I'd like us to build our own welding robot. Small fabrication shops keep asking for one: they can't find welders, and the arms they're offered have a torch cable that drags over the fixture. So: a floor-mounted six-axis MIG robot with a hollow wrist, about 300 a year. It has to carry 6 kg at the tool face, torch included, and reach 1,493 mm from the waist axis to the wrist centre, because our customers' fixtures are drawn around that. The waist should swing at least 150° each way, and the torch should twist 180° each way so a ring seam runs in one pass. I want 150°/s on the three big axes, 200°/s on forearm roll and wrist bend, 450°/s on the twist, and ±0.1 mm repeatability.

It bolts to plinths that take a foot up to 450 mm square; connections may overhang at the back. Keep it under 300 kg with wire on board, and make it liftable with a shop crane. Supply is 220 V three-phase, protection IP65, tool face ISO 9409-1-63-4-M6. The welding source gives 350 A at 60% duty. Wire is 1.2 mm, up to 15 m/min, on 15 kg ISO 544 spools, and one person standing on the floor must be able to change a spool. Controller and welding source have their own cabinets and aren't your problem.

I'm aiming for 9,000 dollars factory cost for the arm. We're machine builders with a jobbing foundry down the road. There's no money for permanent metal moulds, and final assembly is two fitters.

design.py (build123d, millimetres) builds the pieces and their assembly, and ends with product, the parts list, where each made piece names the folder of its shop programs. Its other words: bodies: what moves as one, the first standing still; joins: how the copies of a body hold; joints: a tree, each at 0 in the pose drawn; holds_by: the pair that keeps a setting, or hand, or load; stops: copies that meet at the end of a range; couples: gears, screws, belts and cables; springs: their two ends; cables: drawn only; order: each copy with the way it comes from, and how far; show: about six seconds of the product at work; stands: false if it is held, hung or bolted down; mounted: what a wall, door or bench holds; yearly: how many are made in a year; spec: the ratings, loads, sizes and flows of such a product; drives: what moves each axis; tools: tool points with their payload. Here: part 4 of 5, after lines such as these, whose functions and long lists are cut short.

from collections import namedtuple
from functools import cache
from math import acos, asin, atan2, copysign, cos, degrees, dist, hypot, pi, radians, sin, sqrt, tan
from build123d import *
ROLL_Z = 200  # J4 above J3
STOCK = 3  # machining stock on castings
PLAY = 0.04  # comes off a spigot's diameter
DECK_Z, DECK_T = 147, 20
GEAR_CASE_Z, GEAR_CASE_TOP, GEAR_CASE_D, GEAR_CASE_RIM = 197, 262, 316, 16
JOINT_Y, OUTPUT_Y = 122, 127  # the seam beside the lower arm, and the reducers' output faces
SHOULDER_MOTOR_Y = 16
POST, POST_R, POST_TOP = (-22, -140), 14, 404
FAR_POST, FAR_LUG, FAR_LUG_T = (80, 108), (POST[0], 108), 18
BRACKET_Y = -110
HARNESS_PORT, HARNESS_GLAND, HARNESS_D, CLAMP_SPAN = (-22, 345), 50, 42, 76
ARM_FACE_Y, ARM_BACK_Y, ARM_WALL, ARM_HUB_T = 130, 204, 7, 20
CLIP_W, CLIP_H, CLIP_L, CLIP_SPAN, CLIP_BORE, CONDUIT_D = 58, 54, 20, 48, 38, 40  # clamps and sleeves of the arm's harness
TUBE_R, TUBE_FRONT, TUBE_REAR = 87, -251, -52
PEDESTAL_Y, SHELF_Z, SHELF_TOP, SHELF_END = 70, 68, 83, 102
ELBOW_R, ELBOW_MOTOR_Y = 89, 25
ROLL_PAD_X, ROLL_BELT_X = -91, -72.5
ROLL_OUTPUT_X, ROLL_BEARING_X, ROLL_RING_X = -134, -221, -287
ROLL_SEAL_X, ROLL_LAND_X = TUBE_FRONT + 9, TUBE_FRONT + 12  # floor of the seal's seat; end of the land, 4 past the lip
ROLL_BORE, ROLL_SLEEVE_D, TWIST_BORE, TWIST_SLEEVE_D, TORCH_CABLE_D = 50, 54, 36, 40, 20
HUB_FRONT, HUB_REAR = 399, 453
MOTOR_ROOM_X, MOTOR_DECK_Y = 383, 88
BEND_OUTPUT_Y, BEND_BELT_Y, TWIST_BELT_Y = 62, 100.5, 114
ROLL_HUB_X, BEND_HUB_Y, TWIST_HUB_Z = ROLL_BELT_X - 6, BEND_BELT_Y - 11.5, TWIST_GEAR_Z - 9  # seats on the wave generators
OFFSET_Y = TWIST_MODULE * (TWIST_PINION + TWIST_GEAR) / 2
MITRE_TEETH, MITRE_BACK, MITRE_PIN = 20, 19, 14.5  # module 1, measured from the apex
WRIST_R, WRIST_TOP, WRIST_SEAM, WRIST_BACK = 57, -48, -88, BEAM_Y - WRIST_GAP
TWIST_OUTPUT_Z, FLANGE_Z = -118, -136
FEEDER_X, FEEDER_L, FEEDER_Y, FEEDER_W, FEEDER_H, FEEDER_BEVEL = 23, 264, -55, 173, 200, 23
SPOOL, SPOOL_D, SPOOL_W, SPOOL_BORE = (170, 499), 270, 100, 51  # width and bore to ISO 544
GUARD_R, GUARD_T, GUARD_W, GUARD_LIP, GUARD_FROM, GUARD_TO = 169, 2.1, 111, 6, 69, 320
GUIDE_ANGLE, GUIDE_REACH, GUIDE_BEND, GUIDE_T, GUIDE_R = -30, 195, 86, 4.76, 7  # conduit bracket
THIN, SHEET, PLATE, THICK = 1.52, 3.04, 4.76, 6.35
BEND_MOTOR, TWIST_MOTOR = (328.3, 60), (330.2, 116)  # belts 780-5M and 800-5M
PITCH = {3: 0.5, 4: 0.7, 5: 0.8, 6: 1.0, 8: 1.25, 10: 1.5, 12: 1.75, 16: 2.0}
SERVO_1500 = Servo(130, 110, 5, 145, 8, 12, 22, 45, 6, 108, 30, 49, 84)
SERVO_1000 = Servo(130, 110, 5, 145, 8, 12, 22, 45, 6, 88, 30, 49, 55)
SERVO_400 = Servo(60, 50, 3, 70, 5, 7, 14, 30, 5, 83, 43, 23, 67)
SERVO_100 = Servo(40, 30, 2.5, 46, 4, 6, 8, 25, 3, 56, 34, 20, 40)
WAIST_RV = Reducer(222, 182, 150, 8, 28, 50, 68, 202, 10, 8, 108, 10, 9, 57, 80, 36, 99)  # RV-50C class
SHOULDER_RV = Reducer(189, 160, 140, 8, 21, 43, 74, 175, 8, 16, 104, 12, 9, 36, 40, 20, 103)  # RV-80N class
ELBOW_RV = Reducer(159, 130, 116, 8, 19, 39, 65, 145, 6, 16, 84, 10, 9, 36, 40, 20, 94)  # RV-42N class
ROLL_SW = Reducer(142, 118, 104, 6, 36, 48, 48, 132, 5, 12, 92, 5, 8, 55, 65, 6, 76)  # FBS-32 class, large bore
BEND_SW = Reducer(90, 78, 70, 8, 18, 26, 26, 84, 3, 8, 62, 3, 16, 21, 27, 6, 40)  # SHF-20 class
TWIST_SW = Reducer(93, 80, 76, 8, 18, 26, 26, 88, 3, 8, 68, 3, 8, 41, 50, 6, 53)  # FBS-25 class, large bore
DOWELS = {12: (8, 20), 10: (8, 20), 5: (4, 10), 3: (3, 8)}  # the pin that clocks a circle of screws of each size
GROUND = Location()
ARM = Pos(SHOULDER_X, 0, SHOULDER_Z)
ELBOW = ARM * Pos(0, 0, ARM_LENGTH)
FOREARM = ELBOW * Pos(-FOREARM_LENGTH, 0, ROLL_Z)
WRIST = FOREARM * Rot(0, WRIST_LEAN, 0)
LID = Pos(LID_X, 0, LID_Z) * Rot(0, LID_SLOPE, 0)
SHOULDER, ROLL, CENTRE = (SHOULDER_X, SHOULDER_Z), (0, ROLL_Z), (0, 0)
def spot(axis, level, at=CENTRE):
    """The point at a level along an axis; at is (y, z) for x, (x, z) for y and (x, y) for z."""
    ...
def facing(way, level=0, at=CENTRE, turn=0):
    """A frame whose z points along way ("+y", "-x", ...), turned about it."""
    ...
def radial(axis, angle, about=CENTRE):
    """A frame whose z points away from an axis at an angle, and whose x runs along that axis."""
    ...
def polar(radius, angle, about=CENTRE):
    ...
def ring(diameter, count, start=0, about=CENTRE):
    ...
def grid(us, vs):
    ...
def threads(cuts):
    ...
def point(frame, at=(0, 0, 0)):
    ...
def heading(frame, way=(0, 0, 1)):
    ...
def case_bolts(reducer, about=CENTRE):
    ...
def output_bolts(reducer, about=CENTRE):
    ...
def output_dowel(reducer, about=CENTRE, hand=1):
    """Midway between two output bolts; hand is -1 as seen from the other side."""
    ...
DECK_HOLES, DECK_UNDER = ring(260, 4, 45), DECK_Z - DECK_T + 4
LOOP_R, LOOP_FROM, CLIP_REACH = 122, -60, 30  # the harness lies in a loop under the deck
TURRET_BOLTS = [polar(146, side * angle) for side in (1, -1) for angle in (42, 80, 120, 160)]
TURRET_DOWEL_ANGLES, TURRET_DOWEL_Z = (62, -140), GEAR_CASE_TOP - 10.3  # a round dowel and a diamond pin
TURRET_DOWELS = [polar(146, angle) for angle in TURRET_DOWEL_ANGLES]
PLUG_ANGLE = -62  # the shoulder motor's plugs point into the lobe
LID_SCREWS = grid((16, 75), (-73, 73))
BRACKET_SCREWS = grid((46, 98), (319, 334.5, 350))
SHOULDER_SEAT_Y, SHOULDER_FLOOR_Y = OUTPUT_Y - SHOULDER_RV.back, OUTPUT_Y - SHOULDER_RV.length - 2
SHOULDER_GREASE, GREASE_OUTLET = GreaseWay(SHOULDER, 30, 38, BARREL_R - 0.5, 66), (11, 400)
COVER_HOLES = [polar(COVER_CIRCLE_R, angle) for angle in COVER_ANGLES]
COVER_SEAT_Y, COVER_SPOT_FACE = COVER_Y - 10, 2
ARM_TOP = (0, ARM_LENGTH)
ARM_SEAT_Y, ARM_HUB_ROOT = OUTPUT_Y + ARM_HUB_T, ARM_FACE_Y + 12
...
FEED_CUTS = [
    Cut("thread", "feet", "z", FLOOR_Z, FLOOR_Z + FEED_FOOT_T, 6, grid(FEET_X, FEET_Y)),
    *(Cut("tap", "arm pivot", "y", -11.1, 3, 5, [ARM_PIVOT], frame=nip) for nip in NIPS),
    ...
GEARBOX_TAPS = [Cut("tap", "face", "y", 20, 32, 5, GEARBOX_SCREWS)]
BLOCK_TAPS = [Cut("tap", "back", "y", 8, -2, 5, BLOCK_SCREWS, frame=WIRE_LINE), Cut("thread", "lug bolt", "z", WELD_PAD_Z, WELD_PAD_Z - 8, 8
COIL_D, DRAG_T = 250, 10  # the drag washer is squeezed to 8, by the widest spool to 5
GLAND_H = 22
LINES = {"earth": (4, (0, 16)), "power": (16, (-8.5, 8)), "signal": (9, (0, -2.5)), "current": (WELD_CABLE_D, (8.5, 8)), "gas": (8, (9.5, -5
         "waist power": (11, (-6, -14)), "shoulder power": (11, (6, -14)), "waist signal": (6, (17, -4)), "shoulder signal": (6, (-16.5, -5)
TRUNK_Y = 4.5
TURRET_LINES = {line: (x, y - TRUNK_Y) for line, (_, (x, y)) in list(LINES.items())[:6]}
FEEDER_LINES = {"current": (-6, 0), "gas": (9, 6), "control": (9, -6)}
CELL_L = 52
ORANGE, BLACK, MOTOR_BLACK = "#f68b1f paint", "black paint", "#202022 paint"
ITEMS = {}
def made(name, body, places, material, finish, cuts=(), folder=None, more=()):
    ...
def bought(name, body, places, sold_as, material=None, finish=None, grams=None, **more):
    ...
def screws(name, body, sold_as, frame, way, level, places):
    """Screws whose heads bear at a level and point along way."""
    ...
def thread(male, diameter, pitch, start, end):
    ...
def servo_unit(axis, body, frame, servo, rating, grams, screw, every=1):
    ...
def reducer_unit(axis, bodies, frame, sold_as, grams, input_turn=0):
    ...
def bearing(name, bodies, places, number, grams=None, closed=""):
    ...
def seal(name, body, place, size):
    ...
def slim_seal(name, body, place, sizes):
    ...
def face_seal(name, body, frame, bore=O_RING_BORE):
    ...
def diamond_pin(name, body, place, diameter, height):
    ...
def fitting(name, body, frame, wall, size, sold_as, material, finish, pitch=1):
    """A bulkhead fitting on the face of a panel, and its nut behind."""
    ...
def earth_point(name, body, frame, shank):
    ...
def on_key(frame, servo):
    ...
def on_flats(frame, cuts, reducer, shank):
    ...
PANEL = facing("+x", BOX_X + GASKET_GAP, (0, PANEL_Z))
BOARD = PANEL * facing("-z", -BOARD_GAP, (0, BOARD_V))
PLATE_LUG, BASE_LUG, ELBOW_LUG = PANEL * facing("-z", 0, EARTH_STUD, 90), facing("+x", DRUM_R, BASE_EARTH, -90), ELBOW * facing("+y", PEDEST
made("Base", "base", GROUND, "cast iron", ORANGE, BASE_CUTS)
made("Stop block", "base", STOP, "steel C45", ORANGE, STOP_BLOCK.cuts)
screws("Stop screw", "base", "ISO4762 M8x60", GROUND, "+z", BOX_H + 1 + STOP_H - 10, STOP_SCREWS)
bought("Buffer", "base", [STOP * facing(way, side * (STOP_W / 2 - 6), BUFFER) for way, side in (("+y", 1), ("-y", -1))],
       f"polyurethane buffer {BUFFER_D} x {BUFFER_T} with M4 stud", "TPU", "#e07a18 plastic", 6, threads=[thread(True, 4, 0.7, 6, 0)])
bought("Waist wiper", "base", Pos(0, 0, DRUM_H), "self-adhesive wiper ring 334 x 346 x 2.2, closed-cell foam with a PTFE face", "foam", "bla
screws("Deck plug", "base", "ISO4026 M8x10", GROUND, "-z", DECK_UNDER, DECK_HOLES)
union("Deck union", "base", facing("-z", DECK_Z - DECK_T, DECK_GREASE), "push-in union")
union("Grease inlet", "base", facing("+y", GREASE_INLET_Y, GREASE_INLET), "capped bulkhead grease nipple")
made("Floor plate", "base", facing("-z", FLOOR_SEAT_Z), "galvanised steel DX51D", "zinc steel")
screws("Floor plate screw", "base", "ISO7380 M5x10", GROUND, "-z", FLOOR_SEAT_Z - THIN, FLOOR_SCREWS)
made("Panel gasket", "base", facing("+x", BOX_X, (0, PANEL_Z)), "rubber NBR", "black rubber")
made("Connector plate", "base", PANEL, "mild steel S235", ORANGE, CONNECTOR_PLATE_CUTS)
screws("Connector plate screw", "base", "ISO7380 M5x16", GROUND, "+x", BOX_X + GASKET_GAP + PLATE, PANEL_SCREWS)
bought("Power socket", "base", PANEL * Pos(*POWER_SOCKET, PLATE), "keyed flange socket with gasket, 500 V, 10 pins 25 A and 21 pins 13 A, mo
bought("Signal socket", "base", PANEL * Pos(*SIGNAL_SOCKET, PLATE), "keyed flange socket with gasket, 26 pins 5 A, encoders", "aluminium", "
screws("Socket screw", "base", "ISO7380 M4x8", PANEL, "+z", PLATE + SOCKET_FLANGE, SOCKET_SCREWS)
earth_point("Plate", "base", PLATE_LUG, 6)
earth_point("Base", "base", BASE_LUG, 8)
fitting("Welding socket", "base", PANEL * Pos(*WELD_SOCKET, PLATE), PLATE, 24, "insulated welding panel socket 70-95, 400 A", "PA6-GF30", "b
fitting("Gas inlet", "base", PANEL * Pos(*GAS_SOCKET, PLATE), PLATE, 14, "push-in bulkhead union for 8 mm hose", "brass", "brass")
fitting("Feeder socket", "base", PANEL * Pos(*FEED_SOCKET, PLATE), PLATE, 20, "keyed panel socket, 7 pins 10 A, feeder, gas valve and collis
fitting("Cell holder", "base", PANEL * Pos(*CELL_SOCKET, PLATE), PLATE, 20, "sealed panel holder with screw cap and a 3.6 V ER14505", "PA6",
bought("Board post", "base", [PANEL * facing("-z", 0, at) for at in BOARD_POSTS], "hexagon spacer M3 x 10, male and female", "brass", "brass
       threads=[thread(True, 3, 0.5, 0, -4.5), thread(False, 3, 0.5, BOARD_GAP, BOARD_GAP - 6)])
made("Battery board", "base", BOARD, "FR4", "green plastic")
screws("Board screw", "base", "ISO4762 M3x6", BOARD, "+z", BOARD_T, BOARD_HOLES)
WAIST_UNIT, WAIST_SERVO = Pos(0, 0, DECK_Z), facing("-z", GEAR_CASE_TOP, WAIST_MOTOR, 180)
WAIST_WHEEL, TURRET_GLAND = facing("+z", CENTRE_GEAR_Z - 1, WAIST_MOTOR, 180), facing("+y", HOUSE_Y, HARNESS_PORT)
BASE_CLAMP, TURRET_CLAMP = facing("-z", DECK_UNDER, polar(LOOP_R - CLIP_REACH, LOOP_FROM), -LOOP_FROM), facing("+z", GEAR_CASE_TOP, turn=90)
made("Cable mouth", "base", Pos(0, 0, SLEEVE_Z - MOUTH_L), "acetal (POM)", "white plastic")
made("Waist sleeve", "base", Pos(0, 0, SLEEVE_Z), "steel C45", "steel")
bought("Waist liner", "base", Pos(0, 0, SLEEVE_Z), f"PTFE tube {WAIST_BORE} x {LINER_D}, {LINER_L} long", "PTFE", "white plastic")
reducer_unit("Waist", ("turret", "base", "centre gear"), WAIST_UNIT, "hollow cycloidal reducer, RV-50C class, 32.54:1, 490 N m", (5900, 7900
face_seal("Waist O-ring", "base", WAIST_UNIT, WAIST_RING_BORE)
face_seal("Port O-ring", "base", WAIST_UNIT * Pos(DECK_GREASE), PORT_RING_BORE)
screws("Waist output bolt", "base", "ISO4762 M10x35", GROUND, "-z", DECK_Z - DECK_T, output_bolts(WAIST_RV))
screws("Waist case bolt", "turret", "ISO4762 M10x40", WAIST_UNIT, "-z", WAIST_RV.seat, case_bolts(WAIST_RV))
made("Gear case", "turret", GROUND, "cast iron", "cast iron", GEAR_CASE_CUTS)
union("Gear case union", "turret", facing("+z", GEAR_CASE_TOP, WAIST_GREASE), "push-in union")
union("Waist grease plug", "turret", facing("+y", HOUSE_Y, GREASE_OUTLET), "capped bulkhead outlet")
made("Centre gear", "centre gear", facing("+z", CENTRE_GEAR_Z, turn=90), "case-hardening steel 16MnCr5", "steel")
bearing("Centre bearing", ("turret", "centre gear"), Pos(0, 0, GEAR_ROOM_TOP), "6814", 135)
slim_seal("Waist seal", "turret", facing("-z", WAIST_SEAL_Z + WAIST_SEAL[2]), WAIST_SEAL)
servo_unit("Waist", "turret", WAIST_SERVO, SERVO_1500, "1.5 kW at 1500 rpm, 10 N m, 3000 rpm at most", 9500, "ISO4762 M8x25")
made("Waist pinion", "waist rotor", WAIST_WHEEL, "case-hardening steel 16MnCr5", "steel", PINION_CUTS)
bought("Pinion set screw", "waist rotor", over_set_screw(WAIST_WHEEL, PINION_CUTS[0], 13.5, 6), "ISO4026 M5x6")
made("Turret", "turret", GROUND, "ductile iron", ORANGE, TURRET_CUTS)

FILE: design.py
bought("Turret dowel", "turret", facing("+z", TURRET_DOWEL_Z, TURRET_DOWELS[0]), "ISO2338 8x20")
diamond_pin("Turret diamond pin", "turret", facing("+z", TURRET_DOWEL_Z, TURRET_DOWELS[1], sum(TURRET_DOWEL_ANGLES) / 2 + 90), *DOWELS[10])
screws("Turret bolt", "turret", "ISO4762 M10x35", GROUND, "-z", GEAR_CASE_TOP - GEAR_CASE_RIM, TURRET_BOLTS)
made("Turret lid", "turret", LID, "aluminium A356", ORANGE)
screws("Lid screw", "turret", "ISO4762 M5x25", LID, "+z", 17, LID_SCREWS)
bought("Lifting eye", "turret", [Pos(*at, POST_TOP) for at in (POST, FAR_POST, FAR_LUG)], "eye bolt DIN 580 M10", "steel", "zinc steel", 70, threads=[thread(True, 10, 1.5, 0, -17)])
fitting("Turret gland", "turret", TURRET_GLAND, 8, HARNESS_GLAND, "cable gland M50x1.5, IP68, with a slit six-hole insert", "PA6", "black plastic", 1.5)
bought("Base harness clamp", "base", BASE_CLAMP, f"cable clamp, P-clip {HARNESS_D}", "PA6", "black plastic")
screws("Base clamp screw", "base", "ISO4762 M5x10", BASE_CLAMP, "+z", 3, [CENTRE])
bought("Turret harness clamp", "turret", TURRET_CLAMP, f"split cable clamp {HARNESS_D} with a ten-hole rubber insert", "PA6", "black plastic")
screws("Turret clamp screw", "turret", "ISO4762 M5x16", TURRET_CLAMP, "+z", 8, ring(CLAMP_SPAN, 2))

# ---------------------------------------------------------------- J2
SHOULDER_UNIT, SHOULDER_SERVO = ARM * facing("-y", OUTPUT_Y), ARM * facing("+y", SHOULDER_MOTOR_Y, turn=-PLUG_ANGLE)
ARM_LUG = ARM * facing("-y", ARM_BACK_Y - ARM_WALL, ARM_EARTH, 90)
reducer_unit("Shoulder", ("turret", "lower arm", "shoulder rotor"), SHOULDER_UNIT, "cycloidal reducer, RV-80N class, 101:1, 784 N m", (3200, 5400, 700), PLUG_ANGLE)
face_seal("Shoulder O-ring", "lower arm", SHOULDER_UNIT)
seal("Shoulder seal", "turret", ARM * facing("+y", SHOULDER_FLOOR_Y - 8), "40 x 62 x 8")
screws("Shoulder case bolt", "turret", "ISO4762 M8x40", SHOULDER_UNIT, "-z", SHOULDER_RV.seat, case_bolts(SHOULDER_RV))
servo_unit("Shoulder", "turret", SHOULDER_SERVO, SERVO_1500, "1.5 kW at 1500 rpm, 10 N m, 3000 rpm at most", 9500, "ISO4762 M8x25")
made("Shoulder cover", "turret", ARM, "aluminium A356", ORANGE)
screws("Shoulder cover screw", "turret", "ISO4762 M6x20", ARM, "-y", COVER_SEAT_Y, COVER_HOLES)
made("Lower arm", "lower arm", ARM, "ductile iron", ORANGE, LOWER_ARM_CUTS)
screws("Shoulder output bolt", "lower arm", "ISO4762 M12x40", ARM, "+y", ARM_SEAT_Y, output_bolts(SHOULDER_RV))
screws("Grease plug", "lower arm", "ISO4026 M10x10", ARM, "+y", ARM_SEAT_Y + STOCK, [CENTRE, ARM_TOP])
earth_point("Arm", "lower arm", ARM_LUG, 8)

# ---------------------------------------------------------------- J3
ELBOW_UNIT, ELBOW_SERVO = ELBOW * facing("-y", OUTPUT_Y), ELBOW * facing("+y", ELBOW_MOTOR_Y, turn=180)
ELBOW_PLATE = ELBOW * facing("+y", PLATE_Y, turn=-90)
made("Elbow housing", "elbow", ELBOW, "aluminium A356", ORANGE, ELBOW_CUTS)
reducer_unit("Elbow", ("elbow", "lower arm", "elbow rotor"), ELBOW_UNIT, "cycloidal reducer, RV-42N class, 105:1, 412 N m", (1900, 3800, 600), 180)
face_seal("Elbow O-ring", "lower arm", ELBOW_UNIT)
seal("Elbow seal", "elbow", ELBOW * facing("+y", ELBOW_FLOOR_Y - 8), "40 x 62 x 8")
screws("Elbow case bolt", "elbow", "ISO4762 M6x35", ELBOW_UNIT, "-z", ELBOW_RV.seat, case_bolts(ELBOW_RV))
screws("Elbow output bolt", "lower arm", "ISO4762 M10x35", ELBOW, "+y", ARM_SEAT_Y, output_bolts(ELBOW_RV))
servo_unit("Elbow", "elbow", ELBOW_SERVO, SERVO_1000, "1 kW at 2000 rpm, 4.8 N m, 3000 rpm at most", 7500, "ISO4762 M8x25")
for axis, body, frame, way, reducer, shank in (("Shoulder", "turret", GROUND, SHOULDER_GREASE, SHOULDER_RV, 60), ("Elbow", "elbow", ELBOW, ELBOW_GREASE, ELBOW_RV, 50)):
    screws(f"{axis} inlet plug", body, "ISO4026 M10x10", frame * radial("y", way.angle, way.about), "+z", way.skin - 0.5, [(way.y, 0)])
    screws(f"{axis} draw bolt", f"{axis.lower()} rotor", f"ISO4762 M8x{shank}", frame, "+y", OUTPUT_Y - reducer.shaft_from, [way.about])
made("Gland plate", "elbow", ELBOW_PLATE, "mild steel S235", BLACK, GLAND_PLATE_CUTS)
screws("Gland plate screw", "elbow", "ISO4762 M4x12", ELBOW, "+y", PLATE_Y + PLATE, GLAND_PLATE_SCREWS)
for line, rating in (("power", "shell 40, 500 V, 4 pins 25 A and 20 pins 13 A, motors and brakes"), ("signal", "M23, 19 pins 7 A, screened, encoders")):
    (connector, at), sold_as = ELBOW_SOCKETS[line], f"keyed round connector IP67, flange socket and cable plug, {rating} of J3 to J6"
    for half in ("socket", "plug"):
        bought(f"Elbow {line} {half}", "elbow", ELBOW_PLATE * Pos(*at, PLATE), sold_as, "aluminium", "black anodised aluminium")
    screws(f"Elbow {line} screw", "elbow", f"ISO7380 M{connector.screw}x8", ELBOW_PLATE, "+z", PLATE + SOCKET_FLANGE, socket_screws(connector, at))
fitting("Elbow breather", "elbow", ELBOW_PLATE * Pos(*VENT, PLATE), PLATE, 12, "pressure-balancing breather M12x1.5, IP67, with membrane and O-ring", "PA6", "black plastic", 1.5)
made("Window plate", "elbow", ELBOW * facing("-y", WINDOW_Y), "aluminium 5052-H32", "aluminium")
for line, at, lead in (("power", ROLL_POWER_HOLE, 7), ("signal", ROLL_SIGNAL_HOLE, 5)):
    bought(f"Roll {line} grommet", "elbow", ELBOW * facing("-y", WINDOW_Y + 2, at), f"membrane grommet {LEAD_GROMMET} x 3, IP67, pierced for a {lead} mm cable", "rubber NBR", "black rubber")
screws("Window plate screw", "elbow", "ISO7380 M3x8", ELBOW, "-y", WINDOW_Y - SHEET, WINDOW_SCREWS)
earth_point("Elbow", "elbow", ELBOW_LUG, 8)
bought("Earth clip", "elbow", ELBOW * facing("+y", PEDESTAL_Y, EARTH_CLIP, 180), "cable clamp, P-clip 4", "PA6", "black plastic")
screws("Earth clip screw", "elbow", "ISO4762 M5x10", ELBOW, "+y", PEDESTAL_Y + 1.5, [EARTH_CLIP])
bought("Lead grommet", "elbow", ELBOW * facing("+z", ROLL_Z - TUBE_R - 1.5, LEAD_PORT), "slit cable grommet 26 x 9, bore 13.5", "rubber NBR", "black rubber")
HARNESS_CLIP, CLIP_BODIES = f"two-bolt block cable clamp {CLIP_BORE} with a slit six-hole rubber insert", ["lower arm", "lower arm", "elbow"]
CLIPS = [*(ARM * facing("-y", ARM_BACK_Y - ARM_WALL, at) for at in ARM_CLIPS), ELBOW_PLATE * facing("+z", TONGUE_Y - PLATE_Y + PLATE, ELBOW_CLIP, ELBOW_CLIP_TURN - 90)]
bought("Cable clip", CLIP_BODIES, CLIPS, HARNESS_CLIP, "PA6", "black plastic")
bought("Cable clip screw", [body for body in CLIP_BODIES for _ in range(2)], [clip * Pos(*at, CLIP_H) for clip in CLIPS for at in ring(CLIP_SPAN, 2)], "ISO4762 M5x60", finish="blackened steel")

# ---------------------------------------------------------------- J4
ROLL_UNIT = ELBOW * facing("+x", ROLL_OUTPUT_X, ROLL)
ROLL_SERVO = ELBOW * facing("+x", ROLL_PAD_X - THICK, ROLL_MOTOR, -90)
ROLL_DRIVER, ROLL_WHEEL = ELBOW * facing("-x", ROLL_BELT_X, ROLL_MOTOR, 90), ELBOW * facing("+x", ROLL_HUB_X, ROLL)
SHAFT, RING = ELBOW * facing("-x", ROLL_OUTPUT_X + 3, ROLL), ELBOW * facing("-x", ROLL_BEARING_X, ROLL)
reducer_unit("Roll", ("elbow", "forearm", "roll wave"), ROLL_UNIT, "large-bore hollow strain wave reducer, FBS-32 class, 50:1, 43 N m, with crossed-roller and input bearings", (1150, 1400, 550))
screws("Roll case screw", "elbow", "ISO4762 M5x25", ROLL_UNIT, "+z", ROLL_SW.back, case_bolts(ROLL_SW))
made("Roll shaft", "forearm", SHAFT, "aluminium 7075-T6", "aluminium", ROLL_SHAFT_CUTS)
screws("Roll shaft screw", "forearm", "ISO4762 M5x16", SHAFT, "+z", 11, output_bolts(ROLL_SW))
made("Roll sleeve", "forearm", SHAFT * facing("-z", 18), "aluminium 6061-T6", "black anodised aluminium")
made("Roll ring", "forearm", RING, "aluminium 7075-T6", "aluminium", ROLL_RING_CUTS)
screws("Roll ring screw", "forearm", "ISO4762 M5x30", RING, "+z", 22, RING_SCREWS)
bought("Ring dowel", "forearm", RING * Pos(*RING_DOWEL, -1), "ISO2338 4x10")
bought("Hub dowel", "forearm", FOREARM * facing("-x", HUB_SEAT + 5, HUB_DOWEL), "ISO2338 4x10")
bought("Lead bush", "forearm", RING * Pos(0, -LEAD_HOLE[1], RING_L - 12), "slit strain relief grommet 28 x 13 for four leads", "rubber NBR", "black rubber")
bearing("Roll bearing", ("elbow", "forearm"), RING, "6822", 500)
seal("Roll seal", "elbow", ELBOW * facing("+x", ROLL_SEAL_X - 8, ROLL), "145 x 160 x 8")
servo_unit("Roll", "elbow", ROLL_SERVO, SERVO_400, "400 W at 3000 rpm, 1.27 N m, 5000 rpm at most", 1700, "ISO4762 M5x12")
made("Roll motor plate", "elbow", ELBOW * facing("-x", ROLL_PAD_X, ROLL_MOTOR), "mild steel S235", ORANGE, ROLL_MOTOR_PLATE_CUTS)
bought("Roll plate screw", "elbow", [ELBOW * facing("-x", ROLL_PAD_X - THICK, at) for at in ROLL_PLATE_SCREWS], "ISO4762 M5x16", finish="zinc steel")
bought("Roll motor pulley", "roll rotor", ROLL_DRIVER, "flanged timing pulley HTD 5M, 32 teeth, bore 14 with keyway", "aluminium", "aluminium", threads=threads(pulley_taps(SERVO_400)))
bought("Roll motor set screw", "roll rotor", on_key(ROLL_DRIVER, SERVO_400), "ISO4026 M4x5")
made("Roll pulley", "roll wave", ROLL_WHEEL, "aluminium 6061-T6", "aluminium", ROLL_PULLEY_CUTS)
bought("Roll set screw", "roll wave", on_flats(ROLL_WHEEL, ROLL_PULLEY_CUTS, ROLL_SW, 10), "ISO4026 M5x10")
bought("Roll belt", "elbow", ELBOW * facing("+x", ROLL_BELT_X, ROLL), "timing belt HTD 500-5M, 9 wide", "rubber CR", "black rubber")
made("Belt cover", "elbow", ELBOW * facing("+x", TUBE_REAR), "aluminium 5052-H32", "aluminium")
screws("Belt cover screw", "elbow", "ISO7380 M4x10", ELBOW, "+x", TUBE_REAR + SHEET, BELT_COVER_SCREWS)
bought("Sleeve wiper", "elbow", ELBOW * facing("+x", TUBE_REAR - 2, ROLL), "wiper grommet 60 x 3, bore 54", "rubber NBR", "black rubber")
made("Forearm", "forearm", FOREARM, "aluminium A356", ORANGE, FOREARM_CUTS)
screws("Hub screw", "forearm", "ISO4762 M5x25", FOREARM, "-x", HUB_FRONT + 5, HUB_SCREWS)
bought("Inner hub screw", "forearm", [FOREARM * frame * Pos(RIM_SCREW_X, 0, RIM_SCREW_R) for frame in RIM_FRAMES], "ISO4762 M6x20", finish="blackened steel")

# ---------------------------------------------------------------- J5, and both wrist motors
BEND_UNIT, BEND_WHEEL = FOREARM * facing("+y", BEND_OUTPUT_Y), FOREARM * facing("+y", BEND_HUB_Y)
BEND_SERVO, TWIST_SERVO = (FOREARM * facing("+y", deck, at) for deck, at in MOTOR_DECKS)
BEND_DRIVER, TWIST_DRIVER = FOREARM * facing("+y", BEND_BELT_Y, BEND_MOTOR), FOREARM * facing("+y", TWIST_BELT_Y, TWIST_MOTOR)
reducer_unit("Bend", ("forearm", "wrist", "bend wave"), BEND_UNIT, "hollow strain wave reducer, SHF-20 class, 80:1, with crossed-roller bearing", (210, 520, 80))
ITEMS["Bend reducer output"].places[0] = WRIST * facing("+y", BEND_OUTPUT_Y)
screws("Bend case screw", "forearm", "ISO4762 M3x16", BEND_UNIT, "+z", BEND_SW.back, case_bolts(BEND_SW))
made("Bend pulley", "bend wave", BEND_WHEEL, "steel C45", "steel", BEND_PULLEY_CUTS)
bearing("Bend bearing", ("bend wave", "wrist"), BEND_UNIT * Pos(0, 0, BEND_SW.shaft_to), "6704", 6, "-2RS")
bought("Bend set screw", "bend wave", on_flats(BEND_WHEEL, BEND_PULLEY_CUTS, BEND_SW, 4), "ISO4026 M3x4")
for axis, frame, driver, level, size in (("Bend", BEND_SERVO, BEND_DRIVER, BEND_BELT_Y, 780), ("Twist", TWIST_SERVO, TWIST_DRIVER, TWIST_BELT_Y, 800)):
    servo_unit(axis, "forearm", frame, SERVO_100, "100 W at 3000 rpm, 0.32 N m, 6000 rpm at most", 650, "ISO4762 M4x10", 2)
    made(f"{axis} motor plate", "forearm", frame, "mild steel S235", "zinc steel", WRIST_MOTOR_PLATE_CUTS, "wrist_motor_plate")
    screws(f"{axis} plate screw", "forearm", "ISO7380 M4x12", frame, "+z", PLATE, MOTOR_PLATE_SLOTS)
    bought(f"{axis} motor pulley", f"{axis.lower()} rotor", driver, f"flanged timing pulley HTD 5M, 20 teeth, bore 8 with keyway, {axis.lower()}", "aluminium", "aluminium", threads=threads(pulley_taps(SERVO_100)))
    bought(f"{axis} motor set screw", f"{axis.lower()} rotor", on_key(driver, SERVO_100), "ISO4026 M4x5")
    bought(f"{axis} belt", "forearm", FOREARM * facing("-y", level), f"timing belt HTD {size}-5M, 9 wide", "rubber CR", "black rubber")
made("Forearm cover", "forearm", FOREARM, "aluminium A356", ORANGE)
screws("Forearm cover screw", "forearm", "ISO4762 M4x12", FOREARM, "+y", FOREARM_COVER_SEAT, FOREARM_COVER_SCREWS)
made("Wrist body", "wrist", WRIST, "aluminium A356", ORANGE, WRIST_CUTS)
screws("Wrist screw", "wrist", "ISO4762 M3x20", WRIST, "-y", WRIST_SCREW_Y, WRIST_SCREWS)

# ---------------------------------------------------------------- J6
ACROSS, DOWN = WRIST * facing("+y", OFFSET_Y), WRIST * facing("-z", 0, OFFSET)  # from the mitre gears' apex
TWIST_UNIT, TWIST_HUB = WRIST * Pos(0, 0, TWIST_OUTPUT_Z), WRIST * Pos(0, 0, TWIST_HUB_Z)
FLANGE = WRIST * Pos(0, 0, FLANGE_Z)
made("Cross sleeve", "wrist", WRIST * facing("+y", BEND_OUTPUT_Y), "steel C45", "steel")
made("Cross shaft", "cross shaft", ACROSS * Pos(0, 0, MITRE_NOSE), "alloy steel 42CrMo4", "steel")
bearing("Cross bearing", ("wrist", "cross shaft"), [ACROSS * Pos(0, 0, z) for z in (MITRE_BACK, MITRE_BACK + 37)], "688", 4, "-2Z")
slim_seal("Cross seal", "wrist", WRIST * facing("-y", BEND_OUTPUT_Y + CROSS_SEAL_Z), CROSS_SEAL)
made("Offset shaft", "offset shaft", DOWN * Pos(0, 0, MITRE_NOSE), "alloy steel 42CrMo4", "steel")
bearing("Offset bearing", ("wrist", "offset shaft"), [DOWN * Pos(0, 0, z) for z in (MITRE_BACK, -SPACER_Z - 9)], "698")
for name, frame in (("Cross", ACROSS), ("Offset", DOWN)):
    bought(f"{name} mitre gear", f"{name.lower()} shaft", frame, f"hardened mitre gear, module 1, 20 teeth, bore 8, for the {name.lower()} shaft", "steel", "steel")
    bought(f"{name} pin", f"{name.lower()} shaft", frame * facing("+x", -7, (0, MITRE_PIN)), f"ISO2338 {PIN_D}x14")
made("Bearing spacer", "wrist", WRIST * Pos(*OFFSET, SPACER_Z), "steel C45", "steel")
bought("Spacer shim", "wrist", WRIST * Pos(*OFFSET, TWIST_ROOM_Z - SHIM_T), "peelable shim washer 23 x 27 x 0.5, in leaves of 0.05", "steel", "steel")
screws("Spacer set screw", "wrist", "ISO4026 M5x10", WRIST, "+y", OFFSET_Y + (SPACER_D - PLAY) / 2 + 10, [SPACER_LOCK])
bought("Wrist grease plug", "wrist", [WRIST * Pos(*OFFSET, OFFSET_TOP - 0.5), WRIST * facing("+y", WRIST_BACK, WRIST_OUTLET)], "ISO4026 M6x6")
reducer_unit("Twist", ("wrist", "flange", "twist wave"), TWIST_UNIT, "large-bore hollow strain wave reducer, FBS-25 class, 30:1, 15 N m, with crossed-roller bearing", (170, 520, 280))
ITEMS["Twist reducer output"].places[0] = TWIST_UNIT * Rot(0, 0, FLANGE_TURN)
ITEMS["Twist reducer case"].entry["threads"] = threads(case_holes(TWIST_SW, tapped=True))
bearing("Twist bearing", ("wrist", "twist wave"), WRIST * Pos(0, 0, TWIST_ROOM_Z), "6710", 36)
bought("Twist case screw", "wrist", [WRIST * facing("-z", CAP_Z, at) for at in case_bolts(TWIST_SW)], "ISO4762 M3x12", finish="zinc steel")
made("Twist gear", "twist wave", TWIST_HUB, "alloy steel 42CrMo4", "steel", TWIST_WHEEL_CUTS)
bought("Twist set screw", "twist wave", on_flats(TWIST_HUB, TWIST_WHEEL_CUTS, TWIST_SW, 4), "ISO4026 M4x4")
made("Wrist cap", "wrist", WRIST, "aluminium 6061-T6", ORANGE, WRIST_CAP.cuts)
screws("Wrist cap screw", "wrist", "ISO4762 M4x25", WRIST, "-z", CAP_Z, CAP_SCREWS)
seal("Twist seal", "wrist", WRIST * facing("-z", TWIST_ROOM_Z + 14), "40 x 52 x 7")
made("Tool flange", "flange", FLANGE, "steel C45", "blackened steel", TOOL_FLANGE_CUTS)
made("Twist sleeve", "flange", FLANGE * facing("-z", 8 + length(TWIST_SLEEVE)), "aluminium 7075-T6", "black anodised aluminium")
screws("Flange screw", "flange", "ISO4762 M3x16", FLANGE, "-z", 9, FLANGE_SCREWS)
for axis, reducer in (("Waist", WAIST_RV), ("Shoulder", SHOULDER_RV), ("Elbow", ELBOW_RV), ("Roll", ROLL_SW), ("Bend", BEND_SW), ("Twist", TWIST_SW)):
    output, (pin, pin_l) = ITEMS[f"{axis} reducer output"], DOWELS[reducer.out_bolt]
    output.entry["threads"] = threads(output_taps(reducer))
    place = output.places[0] * facing("-z", pin_l / 2, output_dowel(reducer), -180 / reducer.out_count)
    if reducer in (BEND_SW, TWIST_SW):
        bought(f"{axis} dowel", output.body, place, f"ISO2338 {pin}x{pin_l}")
    else:
        diamond_pin(f"{axis} dowel", output.body, place, pin, pin_l)

# ---------------------------------------------------------------- torch
TORCH = "robot MIG torch 350 A, air-cooled, 22 degree neck, with insulated body and collision sensor"
made("Torch disc", "flange", WRIST * Pos(0, 0, POST_TOP_Z), "aluminium 6061-T6", "aluminium")
bought("Tool dowel", "flange", FLANGE * Pos(*TOOL_DOWEL, -6), "ISO2338 6x12")
screws("Torch disc screw", "flange", "ISO4762 M6x16", WRIST, "-z", POST_TOP_Z + 7, TOOL_SCREWS)
made("Torch post", "flange", WRIST, "aluminium 6061-T6", "aluminium", TORCH_POST.cuts)
screws("Torch post screw", "flange", "ISO4762 M5x20", WRIST, "+z", POST_TOP_Z + 9.5, POST_SCREWS)
made("Torch clamp", "flange", WRIST, "aluminium 6061-T6", "aluminium", TORCH_CLAMP.cuts)
screws("Torch clamp screw", "flange", "ISO4762 M5x16", WRIST, "+x", POST_BACK_X - 5, CLAMP_SCREWS)
bought("Pinch screw", "flange", WRIST * facing("-x", -9, PINCH), "ISO4762 M5x20", finish="zinc steel")
bought("Torch body", "flange", WRIST, TORCH, "aluminium", "aluminium", 520)
bought("Torch nut", "flange", WRIST, TORCH, "brass", "brass", 200)
bought("Neck clamp", "flange", WRIST, TORCH, "brass", "brass", 160)
bought("Torch neck", "flange", WRIST, TORCH, "copper", "zinc steel", 190)
bought("Nozzle", "flange", WRIST * NOZZLE, TORCH, "brass", "brass", 85)
bought("Contact tip", "flange", WRIST * NOZZLE, TORCH, "copper", "copper", 30)

# ---------------------------------------------------------------- feeder
DRIVE = "four-roll wire drive for 1.2 mm wire, with hardened geared rolls, sprung pressure arms and 24 V gas valve"
GEARMOTOR = "wire feed gearmotor 24 V 80 W, 240 rpm, with hardened pinion"  # 18 m/min at full speed
LID_LATCH, FEEDER_GLAND = ELBOW * facing("-y", FEEDER_Y, LATCH), ELBOW * facing("-x", FEEDER_X, SUPPLY_PORT)
SEAM = ELBOW * Pos(LATCH[0], FEEDER_MID, FEEDER_TOP)
FEED = ELBOW * WIRE_LINE
PRESSURE_ARMS = {f"{end.lower()} pressure arm": ELBOW * nip for end, nip in zip(FEED_ROLLS_X, NIPS)}
HINGES = [ELBOW * Pos(x, FEEDER_MID, FEEDER_TOP + HINGE_T) for x in HINGES_X]
made("Feeder riser", "elbow", ELBOW, "aluminium 6061-T6", BLACK)
made("Feeder rail", "elbow", ELBOW * Pos(0, 0, RAIL_Z), "structural steel S355", BLACK)
screws("Riser screw", "elbow", "ISO4762 M8x35", ELBOW, "+z", RAIL_Z + THICK, RISER_SCREWS)
made("Feeder foot", "elbow", [ELBOW * Pos(x, 0, RAIL_Z + THICK) for x in FEET_X], "acetal (POM)", "black plastic")
made("Feeder chassis", "elbow", ELBOW * Plane((FEEDER_X, FEEDER_MID, FEEDER_Z + FOLD), (0, -1, 0), (1, 0, 0)).location, "steel DC01", ORANGE)
made("Feeder side", "elbow", SEAM * Rot(0, 180, 0), "steel DC01", ORANGE)
made("Feeder lid", "feeder lid", SEAM * Rot(180, 0, 0), "steel DC01", ORANGE)
screws("Feeder screw", "elbow", "ISO4762 M6x30", ELBOW, "-z", RAIL_Z, grid(FEET_X, FEET_Y))
for name, body, turn in (("Fixed", "elbow", 0), ("Lid", "feeder lid", 180)):
    leaves = [pin * Rot(0, 0, turn) for pin in HINGES]
    bought(f"{name} hinge leaf", body, leaves, "polyamide hinge 50 x 50", "PA6-GF30", "black plastic")
    bought(f"{name} hinge screw", body, [leaf * Pos(*at, -2.5) for leaf in leaves for at in LEAF_HOLES], "ISO7380 M4x8", finish="blackened steel")
    bought(f"{name} hinge nut", body, [leaf * facing("-z", -HINGE_T - THIN, at) for leaf in leaves for at in LEAF_HOLES], "CLINCH M4")
bought("Latch case", "feeder lid", LID_LATCH, "snap-in flush slam latch 25 x 40, with spring", "PA6", "black plastic")
bought("Latch bolt", "latch", LID_LATCH, "snap-in flush slam latch 25 x 40, with spring", "PA6", "black plastic")
bought("Feed plate", "elbow", ELBOW, DRIVE, "PA6-GF30", "dark grey plastic", 700, threads=threads(FEED_CUTS) + STUD_THREADS)
bought("Feed motor", "elbow", FEED, GEARMOTOR, "steel", MOTOR_BLACK, 1440, threads=threads(GEARBOX_TAPS))
bought("Feed pinion", "feed pinion", FEED * facing("+y", 3.5, FEED_PINION), GEARMOTOR, "case-hardening steel 16MnCr5", "steel", 60)
FEED_GEARS = {"Feed pinion": (FEED_PINION, FEED_PINION_D, 0)}  # centre, teeth, and the angle of one tooth
for name, (at, driver) in FEED_ROLLS.items():
    about, count, tooth = FEED_GEARS[driver]
    line = degrees(atan2(at[1] - about[1], at[0] - about[0]))
    FEED_GEARS[name] = (at, FEED_ROLL_D, line + 180 + (180 + (line - tooth) * count) / FEED_ROLL_D)
    bought(name, name.lower(), FEED * facing("+y", -6, at, -FEED_GEARS[name][2]), DRIVE, "case-hardening steel 16MnCr5", "steel", 100)
bought("Pressure arm", list(PRESSURE_ARMS), list(PRESSURE_ARMS.values()), DRIVE, "aluminium", "aluminium", 25)
bought("Pressure arm screw", "elbow", [nip * facing("-y", -11.1, ARM_PIVOT) for nip in PRESSURE_ARMS.values()], "ISO7380 M5x12", finish="blackened steel")
bought("Pressure spring", "elbow", [nip * Pos(STUD_X, 0, ARM_PAD_Z) for nip in PRESSURE_ARMS.values()], "compression spring, wire 1.5, outside 10, free length 21.5, 17 N/mm", "spring steel", "steel", 3)
bought("Tension knob", "elbow", [nip * Pos(STUD_X, 0, ARM_PAD_Z + 2) for nip in PRESSURE_ARMS.values()], "feeder tension knob with M5 insert", "PA6-GF30", "black plastic",
       threads=[thread(False, 5, PITCH[5], SPRING_L - 2, SPRING_L + 14)])
screws("Feed motor screw", "elbow", "ISO4762 M5x16", FEED, "-y", 14, GEARBOX_SCREWS)
bought("Power block", "elbow", ELBOW, "power pin block 350 A with gas nipple and wire guide", "brass", "brass", 570, threads=threads(BLOCK_TAPS))
screws("Power block screw", "elbow", "ISO4762 M5x20", FEED, "+y", 20, BLOCK_SCREWS)
bought("Welding lug", "elbow", ELBOW * Pos(*WELD_STUD, WELD_PAD_Z), "crimp cable lug 70 mm2, M8", "copper", "zinc steel")
screws("Welding lug bolt", "elbow", "ISO4762 M8x12", ELBOW, "+z", WELD_PAD_Z + 4, [WELD_STUD])
bought("Gas valve", "elbow", ELBOW, DRIVE, "brass", "black plastic", 120)
fitting("Feeder gland", "elbow", FEEDER_GLAND, THIN, 40, "cable gland M40x1.5 with a three-hole insert", "PA6", "black plastic", 1.5)
bought("Torch cable grommet", "elbow", ELBOW * facing("+x", FEEDER_X - 2, TORCH_PORT), f"membrane grommet 68 x 1.5, pierced for a {TORCH_CABLE_D} mm cable", "rubber NBR", "black rubber")
bought("Blanking grommet", "elbow", ELBOW * facing("+x", FEEDER_X - 2, SPARE_PORT), "blanking grommet 20 x 1.5", "rubber NBR", "black rubber")
bought("Conduit grommet", "elbow", ELBOW * facing("-x", FEEDER_X + FEEDER_L + 2, INLET), "cable grommet 14 x 1.5, bore 10", "rubber NBR", "black rubber")

# ---------------------------------------------------------------- spool
WIRE = "spool D270 of 1.2 mm MIG wire, 15 kg"
GUARD_SCREWS = ring(GUARD_CIRCLE, 4, 0, SPOOL)  # these and the spindle's screws have a dry nylon patch: thread locker cracks polycarbonate
GUIDE = facing("-y", BRACKET_Y - THICK, SPOOL, GUIDE_ANGLE)
COUPLING = GUIDE * Pos(0, GUIDE_REACH, GUIDE_T + GUIDE_R) * Rot(GUIDE_BEND, 0, 0) * facing("-z", -GUIDE_T - GUIDE_R, GUIDE_EYE)
made("Spool bracket", "turret", facing("-y", BRACKET_Y), "structural steel S355", "dark grey paint")

screws("Bracket screw", "turret", "ISO7380 M6x16", GROUND, "-y", BRACKET_Y - THICK, BRACKET_SCREWS)
made("Conduit bracket", "turret", GUIDE, "structural steel S355", BLACK, CONDUIT_BRACKET_CUTS)
made("Spool guard", "turret", facing("-y", GUARD_Y, SPOOL), "PC", "clear")
bought("Guard bush", "turret", [facing("-y", GUARD_Y, at) for at in GUARD_SCREWS], "flanged spacer bush for M4 with a bonded EPDM washer", "steel", "zinc steel")
screws("Guard screw", "turret", "ISO7380 M4x8", GROUND, "-y", GUARD_Y - GUARD_T - BUSH_T, GUARD_SCREWS)
made("Spool spindle", "turret", facing("-y", SPINDLE_Y, SPOOL), "aluminium 6061-T6", "black anodised aluminium", SPINDLE_CUTS, more=[SPINDLE_THREAD])
screws("Spindle screw", "turret", "ISO4762 M5x20", GROUND, "+y", BRACKET_Y, HOLDER_SCREWS)
made("Brake disc", "turret", facing("-y", SPOOL_Y + THIN, SPOOL), "steel DC01", BLACK)
bought("Spool", "spool", facing("-y", SPOOL_Y, SPOOL), WIRE, "PS", "black plastic", 700)
bought("Wire coil", "spool", facing("-y", SPOOL_Y - 5, SPOOL), WIRE, "steel", "#2e1c0c paint", 15000)
bought("Drag washer", "turret", facing("-y", SPINDLE_Y - NUT_SEAT + DRAG_T, SPOOL), f"felt-faced foam washer {SPOOL_BORE} x 66 x {DRAG_T}", "foam", "black felt")
bought("Spool nut", "turret", facing("-y", SPINDLE_Y - NUT_SEAT, SPOOL), "spool cap nut M48x2", "PA6", "black plastic", threads=[thread(False, 48, 2, 0, 13)])
fitting("Conduit coupling", "turret", COUPLING, GUIDE_T, 10, "insulating wire conduit coupling M10x1", "PA6", "black plastic")


def put(name, shape):
    return [place * shape for place in ITEMS[name].places]


def standard(name):
    """The copies of a standard screw or pin, to the sizes in its designation."""
    norm, size = ITEMS[name].entry["bought"].split()
    shape = {"ISO4762": cap_screw, "ISO7380": button_screw, "ISO4026": set_screw, "ISO2338": dowel}[norm]
    return put(name, shape(*map(int, size.lstrip("M").split("x"))))


def bodies():
    """The copies on each body; a piece names one body for all its copies, or one for each."""
    found = {}
    for name, item in ITEMS.items():
        for k, copy in enumerate(copies(name)):
            found.setdefault(item.body[k] if isinstance(item.body, list) else item.body, []).append(copy)
    return found


def copies(*names):
    return [f"{name}-{k + 1}" for name in names for k in range(len(ITEMS[name].places))]


# ================================================================ cables
# Supply rails; breakers, fuses, drives, contactors and the two-channel stop circuit stand in the controller's cabinet:
#   220 V three-phase, six servo drives -> power socket (25 A a pin) -> screened torsion cables: J1 and J2 18 A peak and J3 14 A on 1.5 mm2,
#     J4 8 A on 0.75 mm2, J5 and J6 3 A on 0.34 mm2; J3 to J6 share the 16 mm trunk as far as the elbow's power socket
#   24 V, 3.5 A, brake outputs -> power socket -> each brake, by two cores of its motor's cable; a stop cuts drives and brakes
#   24 V, 0.2 A, encoder supply -> signal socket -> battery board (fuse, 5 V 1 A converter within 2.4%, 3.6 V cell) -> six encoders, 0.1 A each,
#     each on a 0.25 mm2 supply pair of its own, J3 to J6 by the elbow's signal socket; the longest, 4.4 m, loses 0.1 V and leaves 4.78 V at worst;
#     each sends its position and its motor's thermal alarm to its drive on a pair of its own; the screens are earthed at the board
#   24 V, 5 A, welding source -> feeder socket -> four cores of the control cable -> feed motor and gas valve
#   24 V, 20 mA, stop circuit -> feeder socket -> two cores of the control cable and of the torch cable -> collision sensor, which opens in a crash
#   12 to 36 V, 350 A at 60%, welding source -> welding socket -> 70 mm2 -> power block -> torch cable; it returns by the work lead
#   protective earth: power socket -> studs on connector plate, base, lower arm and elbow housing; a core of each motor cable earths its motor and casting
PX, MX, PY, MY, PZ, MZ = (1, 0, 0), (-1, 0, 0), (0, 1, 0), (0, -1, 0), (0, 0, 1), (0, 0, -1)
FRAMES = {"base": GROUND, "turret": GROUND, "lower arm": ARM, "elbow": ELBOW, "forearm": FOREARM, "wrist": WRIST, "flange": WRIST}
GREEN, BLUE = "green plastic", "blue plastic"


def via(body, *stations, frame=None):
    """Stations (point, direction) of a cable, in the frame of a link."""
    frame = frame or FRAMES[body]
    return [[body, point(frame, at), heading(frame, way)] for at, way in stations]


def beside(stations, offset):
    """The way of one line of a bundle: its offset at the first station is carried along without twist."""
    offset, before, line = Vector(offset), Vector(stations[0][2]), []
    for body, at, way in stations:
        swing = before.cross(Vector(way))
        if swing.length > 1e-6:
            offset = offset.rotate(Axis((0, 0, 0), swing), before.get_angle(Vector(way)))
        before = Vector(way)
        line.append([body, point(Pos(offset), at), way])
    return line


def cable(diameter, *legs, finish="black rubber"):
    return {"d": diameter, "finish": finish, "through": [station for leg in legs for station in leg]}


def from_panel(socket, depth, off=CENTRE):
    return via("base", ((socket[0] + off[0], socket[1] + off[1], PLATE - depth), MZ), frame=PANEL)


def at_board(x, y, way):
    return via("base", ((x, y, BOARD_T), way), frame=BOARD)


def harness(line, start, *end, finish="black rubber"):
    """A line from the connector box, round the loop and up the waist sleeve."""
    diameter, slot = LINES[line]
    return cable(diameter, start, beside(WAIST_LOOP[::-1], (*slot, 0))[::-1], *end, finish=finish)


def trunk(line):
    """On through the turret's gland, in a loop to the lower arm, up it, and in a loop to the elbow."""
    u, v = TURRET_LINES[line]
    return beside(TRUNK_RISE, (u, v, 0))[1:] + beside(TRUNK, (u, 0, -v))


def into_servo(body, frame, plug):
    return via(body, (plug, MX), frame=frame)


def into_plug(line):
    return via("elbow", ((0, 0, ELBOW_SOCKETS[line][0].length), MZ), frame=ITEMS[f"Elbow {line} plug"].places[0])


def from_socket(line, x, z):
    """A lead that is crimped into the back of one of the elbow's sockets."""
    return via("elbow", ((z, x, -ELBOW_SOCKETS[line][0].back), MZ), frame=ITEMS[f"Elbow {line} socket"].places[0])


def through_clip(k):
    return via(CLIP_BODIES[k], *(((0, side * CLIP_L / 2, CLIP_H / 2), PY) for side in (-1, 1)), frame=CLIPS[k])


def through_gland(frame, at):
    return via("elbow", ((*at, GLAND_H), MZ), ((*at, -14), MZ), frame=frame)


def at_lug(body, frame, way):
    return via(body, ((LUG_L, 0, 3), way), frame=frame)


def at_union(name, level):
    return via(ITEMS[name].body, ((0, 0, level), PZ), frame=ITEMS[name].places[0])


def wrist_lead(k, diameter, start, *end):
    """One of four leads, bonded and heat-set to a spiral of two and a half turns round the roll shaft, and gripped at both its ends.

    From one end of J4's range to the other the turns open from radius 45 to 70.
    A service loop in the motor room lets each motor be plugged in outside the forearm, before it is lowered onto its ledges."""
    return cable(diameter, start, beside(ROLL_SPIRAL[::-1], (0, *polar(3.8, 45 + 90 * k)))[::-1], *end)


def flat_plug(frame):
    x, _, z = power_plug(SERVO_100)
    return via("forearm", ((x - 4, 0, z - 8), PZ), frame=frame)


BOARD_PLUGS, BOARD_PLUGS_Y, CELL_PLUG = {"waist": -30, "shoulder": -11, "arm": 20}, 17, (-38, -7)
# 0.95 m of harness lies free between the clip under the deck and the turret's clamp, so J1 twists it less than 180 degrees a metre
WAIST_LOOP = (via("base", ((*polar(LOOP_R, LOOP_FROM), DECK_UNDER - 24), (*polar(1, LOOP_FROM - 90), 0)),
                  *(((*polar(LOOP_R + 14, LOOP_FROM - 60 * k), z), (*polar(1, LOOP_FROM - 60 * k - 90), fall)) for k, (z, fall) in enumerate(((72, -0.4), (30, -0.1), (27, 0), (27, 0)), 1)),
                  ((101, 49, 36), (-0.15, -1, 0.15)), ((38, -9, 66), (-0.95, 0, 0.5)), ((0, 0, DECK_Z - DECK_T), PZ))
              + via("turret", ((0, 0, GEAR_CASE_TOP + 8), PZ)))
TRUNK_RISE = via("turret", ((0, TRUNK_Y, GEAR_CASE_TOP + 8), PZ), ((-14, 16, 316), (-0.35, 0.55, 0.75)))
TRUNK = (via("turret", ((0, 0, -14), PZ), ((0, 0, GLAND_H), PZ), frame=TURRET_GLAND) + via("turret", ((-68, 245, 370), (-1, 0.9, 0.75)))
         + via("lower arm", ((12, 253, -24), (-0.25, -0.45, 1)), ((23, 177, 103), (0.2, -0.3, 1))) + through_clip(0) + through_clip(1)
         + via("lower arm", ((31, 200, 506), (0.05, 0.7, 1)), ((22, 272, 583), (-0.45, 1, 1))) + through_clip(2))
J2_LOOP, J3_LOOP = TRUNK[1:6], TRUNK[8:12]
# Each insert is turned in its clamp to lie as the lines do.
bought("Clip insert", CLIP_BODIES, [Plane(at, Vector(across) - Vector(at), way).location * Pos(0, 0, CLIP_L / 2)
                                    for (_, at, way), (_, across, _) in ((TRUNK[k], beside(TRUNK, PX)[k]) for k in (5, 7, 11))], HARNESS_CLIP, "rubber NBR", "black rubber")
SPIRAL_TURNS = [((LEAD_PORT[0] - a / 24, *polar(55, a - 90, ROLL)), (-0.04, *polar(1, a))) for a in range(60, 781, 60)]
ROLL_SPIRAL = (via("elbow", ((*LEAD_PORT, 112), PZ), ((*LEAD_PORT, 124), PZ), ((-160, 18, 150), (0, 1, 0.6)), *SPIRAL_TURNS[:7])
               + via("forearm", *SPIRAL_TURNS[7:], ((-193, 28, 239), (-0.3, -1, 0.6)), ((ROLL_BEARING_X - 2, 0, ROLL_Z + LEAD_HOLE[1]), MX), frame=ELBOW) + via("forearm", ((MOTOR_ROOM_X + 6, *LEAD_HOLE), MX)))
CABLES = [
    # protective earth: power socket, connector plate, base, lower arm, elbow housing
    cable(4, from_panel(POWER_SOCKET, 20, (12, 10)), via("base", ((254, -18, 175), (-0.1, 0.35, -1)), ((274, 2, 137), (1, 0.35, 0.2))), at_lug("base", PLATE_LUG, MX), finish=GREEN),
    cable(4, at_lug("base", PLATE_LUG, PX), via("base", ((251, -5, 157), (-0.2, 0.4, -1))), at_lug("base", BASE_LUG, MX), finish=GREEN),

    harness("earth", at_lug("base", BASE_LUG, PX) + via("base", ((171, -14, 100), (-0.95, 1, -0.9))), trunk("earth")[:8],
            via("lower arm", ((-2, 186, 233), (-0.15, 0.25, 1)), ((32, 189, 266), (1, -0.2, -0.25))), at_lug("lower arm", ARM_LUG, MX), finish=GREEN),
    cable(4, at_lug("lower arm", ARM_LUG, PX), trunk("earth")[8:],
          via("elbow", ((-134, 279, 142), (-0.55, -1, 0.9)), ((-103, 113, 191), (0.5, -1, -0.45)), ((ELBOW_EARTH[0], PEDESTAL_Y + 3.5, EARTH_CLIP[1] + 6), MZ)), at_lug("elbow", ELBOW_LUG, MX), finish=GREEN),
    # encoder lines and cell to the board
    cable(9, from_panel(SIGNAL_SOCKET, 20), via("base", ((222, 32, 135), (0, -0.3, -1))), at_board(0, -BOARD_PLUGS_Y, MZ)),
    cable(3, from_panel(CELL_SOCKET, CELL_L), via("base", ((226, 48, 104), (0.2, -0.4, -1)), ((252, -18, 78), (0.3, -1, 0))), at_board(*CELL_PLUG, MZ)),
    # J1: motor with brake, encoder
    harness("waist power", from_panel(POWER_SOCKET, 20, (7, -9)) + via("base", ((218, -34, 125), (-0.65, -0.2, -1)), ((186, -50, 89), (-1, -0.6, -0.7))),
            via("turret", ((-37, -55, 316), (-0.35, -0.4, 0)), ((-111, -59, 321), (-1, 1, 0.5)), ((-116, -18, 339), (0.45, 0.75, 0.3))), into_servo("turret", WAIST_SERVO, power_plug(SERVO_1500))),
    harness("waist signal", at_board(BOARD_PLUGS["waist"], BOARD_PLUGS_Y, PZ) + via("base", ((188, -6, 72), (-1, 0.15, 0.5))),
            via("turret", ((6, -38, 335), (-0.2, -0.2, 1)), ((-32, -32, 405), (-0.25, 0.75, 1))), into_servo("turret", WAIST_SERVO, encoder_plug(SERVO_1500))),
    # J2
    harness("shoulder power", from_panel(POWER_SOCKET, 20, (-8, -9)) + via("base", ((219, -48, 137), (-1, -0.2, -0.95)), ((167, -67, 110), (-1, -0.4, -0.15))),
            via("turret", ((-40, -44, 336), (-1, -0.5, 0.6))), into_servo("turret", SHOULDER_SERVO, power_plug(SERVO_1500))),
    harness("shoulder signal", at_board(BOARD_PLUGS["shoulder"], BOARD_PLUGS_Y, PZ) + via("base", ((206, -11, 75), (-1, -0.3, 0.4))),
            via("turret", ((-44, -24, 352), (-0.5, -0.35, 1)), ((-86, -70, 390), (-0.35, -1, 0)), ((-104, -120, 388), (-0.45, -1, 0.15))), into_servo("turret", SHOULDER_SERVO, encoder_plug(SERVO_1500))),
    # J3 to J6, as far as the elbow's sockets: motors with brakes, encoders
    harness("power", from_panel(POWER_SOCKET, 20, (-2, 7)) + via("base", ((218, -31, 154), (-0.5, 0.25, -1)), ((149, -48, 79), (-1, -0.15, -0.2))), trunk("power"),
            via("elbow", ((-139, 266, 114), (-0.85, -1, 0.1))), into_plug("power")),
    harness("signal", at_board(BOARD_PLUGS["arm"], BOARD_PLUGS_Y, PZ) + via("base", ((204, 3, 79), (-1, -0.25, 0.3))), trunk("signal"),
            via("elbow", ((-125, 251, 134), (-0.3, -1, 0))), into_plug("signal")),
    # J3
    cable(10, from_socket("power", -9, -5), via("elbow", ((-182, 3, 104), (0.1, -1, -0.15)), ((-176, -41, 71), (0.05, -0.35, -1)), ((-165, -41, 25), (0.6, 0.25, -1))), into_servo("elbow", ELBOW_SERVO, power_plug(SERVO_1000))),
    cable(6, from_socket("signal", 4, -4), via("elbow", ((-138, -7, 98), (-0.55, -1, -0.35)), ((-168, -49, 70), (-0.45, -0.6, -1)), ((-153, -93, 13), (1, -1, -0.7))), into_servo("elbow", ELBOW_SERVO, encoder_plug(SERVO_1000))),
    # J4
    cable(7, from_socket("power", 9, 4), via("elbow", ((-144, -10, 103), (0.3, -1, -0.1)), (spot("y", WINDOW_Y - SHEET / 2, ROLL_POWER_HOLE), MY)), into_servo("elbow", ROLL_SERVO, power_plug(SERVO_400))),
    cable(5, from_socket("signal", 4, 4), via("elbow", ((-121, 1, 106), (-0.05, -1, -0.1)), (spot("y", WINDOW_Y - SHEET / 2, ROLL_SIGNAL_HOLE), MY)), into_servo("elbow", ROLL_SERVO, encoder_plug(SERVO_400))),
    # J5 and J6
    wrist_lead(3, 5.5, from_socket("power", 1, -12) + via("elbow", ((-168, 14, 91), (0.35, -1, 0.55))),
               via("forearm", ((353, 59, 52), (-0.05, 1, 0.55)), ((353, 74, 64), (0.15, 0.75, 1)), ((370, 39, 122), (0.05, -1, 0.15)), ((363, -16, 82), (-0.25, 0.2, -1))), flat_plug(BEND_SERVO)),
    wrist_lead(2, 5, from_socket("signal", -4, -4) + via("elbow", ((-145, 16, 81), (-0.75, -1, 0.1))),
               via("forearm", ((346, 34, 40), (0.2, 1, -0.1)), ((373, 72, 68), (0, 0.05, 1)), ((376, 35, 121), (0.1, -1, 0.25)), ((379, -22, 85), (-0.05, 0.2, -1))), into_servo("forearm", BEND_SERVO, encoder_plug(SERVO_100))),
    wrist_lead(0, 5.5, from_socket("power", 9, -7) + via("elbow", ((-161, 15, 93), (0.25, -1, 0.45))),
               via("forearm", ((360, 62, 54), (0, 1, 0.5)), ((362, 75, 80), (0.15, -0.15, 1)), ((379, 4, 95), (-0.05, -1, -0.2)), ((365, -26, 111), (-0.65, -0.3, 1)), ((352, -14, 135), (-0.2, 1, 0.55))), flat_plug(TWIST_SERVO)),
    wrist_lead(1, 5, from_socket("signal", -4, 4) + via("elbow", ((-145, 14, 88), (-0.6, -1, 0.2))),
               via("forearm", ((364, 6, 48), (-0.8, 1, -0.1)), ((379, 72, 94), (-0.2, -0.05, 1)), ((379, 35, 133), (0.1, -1, -0.25))), into_servo("forearm", TWIST_SERVO, encoder_plug(SERVO_100))),
    # spatter-proof sleeves round both loops, tied down at the gland and the clamps
    cable(CONDUIT_D, J2_LOOP),
    cable(CONDUIT_D, J3_LOOP),
    # welding current, shielding gas, feed motor and gas valve
    harness("current", from_panel(WELD_SOCKET, 14) + via("base", ((163, -31, 76), (-1, 0.05, 0.1))), trunk("current"), via("elbow", ((-125, 270, 150), (-0.25, -1, 0.45)), ((-85, 112, 163), (1, -1, -0.3))),
            through_gland(FEEDER_GLAND, FEEDER_LINES["current"]), via("elbow", ((WELD_STUD[0] - WELD_LUG_L, WELD_STUD[1], WELD_PAD_Z + WELD_CABLE_D / 2), PX))),
    harness("gas", from_panel(GAS_SOCKET, 14) + via("base", ((207, -21, 110), (-1, 0.05, -0.2))), trunk("gas"), via("elbow", ((-89, 254, 157), (-0.05, -1, 0.2)), ((-63, 136, 152), (0.4, -1, -0.1))),
            through_gland(FEEDER_GLAND, FEEDER_LINES["gas"]), via("elbow", ((VALVE[0] - 22, VALVE[1], VALVE_Z + 10), PX)), finish=BLUE),
    cable(8, via("elbow", ((VALVE[0] - 17, VALVE[1], VALVE_Z + 20), PZ), ((90, 41, 269), (-0.35, -1, 0.15))), via("elbow", ((*GAS_NIPPLE, NIPPLE_TOP), MZ), frame=FEED), finish=BLUE),
    harness("control", from_panel(FEED_SOCKET, 14) + via("base", ((212, -7, 126), (-1, -0.65, -0.35))), trunk("control"), via("elbow", ((-75, 270, 164), (-0.15, -1, 0.65)), ((-60, 139, 164), (0.3, -1, -0.05))),
            through_gland(FEEDER_GLAND, FEEDER_LINES["control"]), via("elbow", ((170, 78, ROLL_Z - 7), PX), frame=FEED)),
    cable(4, via("elbow", ((170, 81, ROLL_Z - 17), MX), frame=FEED), via("elbow", ((VALVE[0] + 11, VALVE[1] - 6, VALVE_Z + 38), (-1, 0.4, 0)))),
    # collision sensor: from the control cable's plug into the torch cable, and out of it to the torch
    cable(3, via("elbow", ((170, 78, ROLL_Z + 3), MX), ((85, 66, 205), (-1, -0.6, 0)), ((FEED_OUTLET_X - 4, TORCH_CABLE_D / 2, ROLL_Z), (-1, -0.5, 0)), frame=FEED)),
    cable(3, via("flange", ((0, TORCH_CABLE_D / 2 - 1, TORCH_TOP), MZ), ((0, 13.5, -193), MZ))),
    # J1's grease: in under the reducer, out over its gears
    cable(8, at_union("Deck union", UNION_H), via("base", ((-5, 80, 67), (0.1, 1, -0.3))), at_union("Grease inlet", -UNION_THREAD), finish="white plastic"),
    cable(8, at_union("Gear case union", UNION_H), via("turret", ((14, 38, 362), (0, 0, 1))), at_union("Waist grease plug", -UNION_THREAD), finish="white plastic"),
    # Wire from the spool, and its conduit: 1.8 m, enough for every pose that clears floor and base
    cable(WIRE_D, via("turret", ((SPOOL[0] + COIL_D / 2, SPOOL_Y - SPOOL_W / 2, SPOOL[1] - 10), (0.1, 0, 1))), via("turret", ((0, 0, -14), PZ), frame=COUPLING), finish="copper"),
    cable(10, via("turret", ((0, 0, 8), PZ), frame=COUPLING), via("turret", ((468, -71, 767), (0.63, 0.78, 0.02)), ((761, 313, 830), (0.48, 0.61, 0.63))),
          via("elbow", ((746, 416, 1065), (-0.65, 0.08, 0.75)), ((542, 308, 1172), (-0.67, -0.72, 0.17)), frame=GROUND),
          via("elbow", ((FEEDER_X + FEEDER_L + 4, *ROLL), MX), ((FEED_INLET_X, *ROLL), MX), frame=FEED)),
    # Torch cable with wire, current, gas and the sensor's cores
    cable(TORCH_CABLE_D, via("elbow", ((FEED_OUTLET_X, *ROLL), MX), frame=FEED), via("elbow", ((TUBE_REAR, 0, ROLL_Z + 4), MX)),
          via("forearm", ((HUB_FRONT, 0, 0), MX), ((240, 0, 22), (-1, 0, 0.2)), ((90, 0, 34), (-1, 0, -0.15))), via("wrist", ((0, 0, WRIST_TOP), MZ)), via("flange", ((0, 0, TORCH_TOP), MZ))),
]


# ================================================================ order of assembly
def unit(axis, kind):
    parts = {"servo": ("motor flange", "stator", "brake", "encoder", "rotor"), "reducer": ("reducer case", "reducer output", "reducer input"), "bearing": ("bearing outer", "bearing inner")}
    return [f"{axis} {part}" for part in parts[kind]]

def add_on(names, way=None, frame=GROUND, travel=300):
    """One step: pieces, a bought unit or a group, and the side that it comes from."""
    names = [names] if isinstance(names, str) else names
    step = {"put": [copy for name in names for copy in (copies(name) if name in ITEMS else [name])]}
    return [{**step, "from": heading(frame, way), "travel": travel} if way else step]
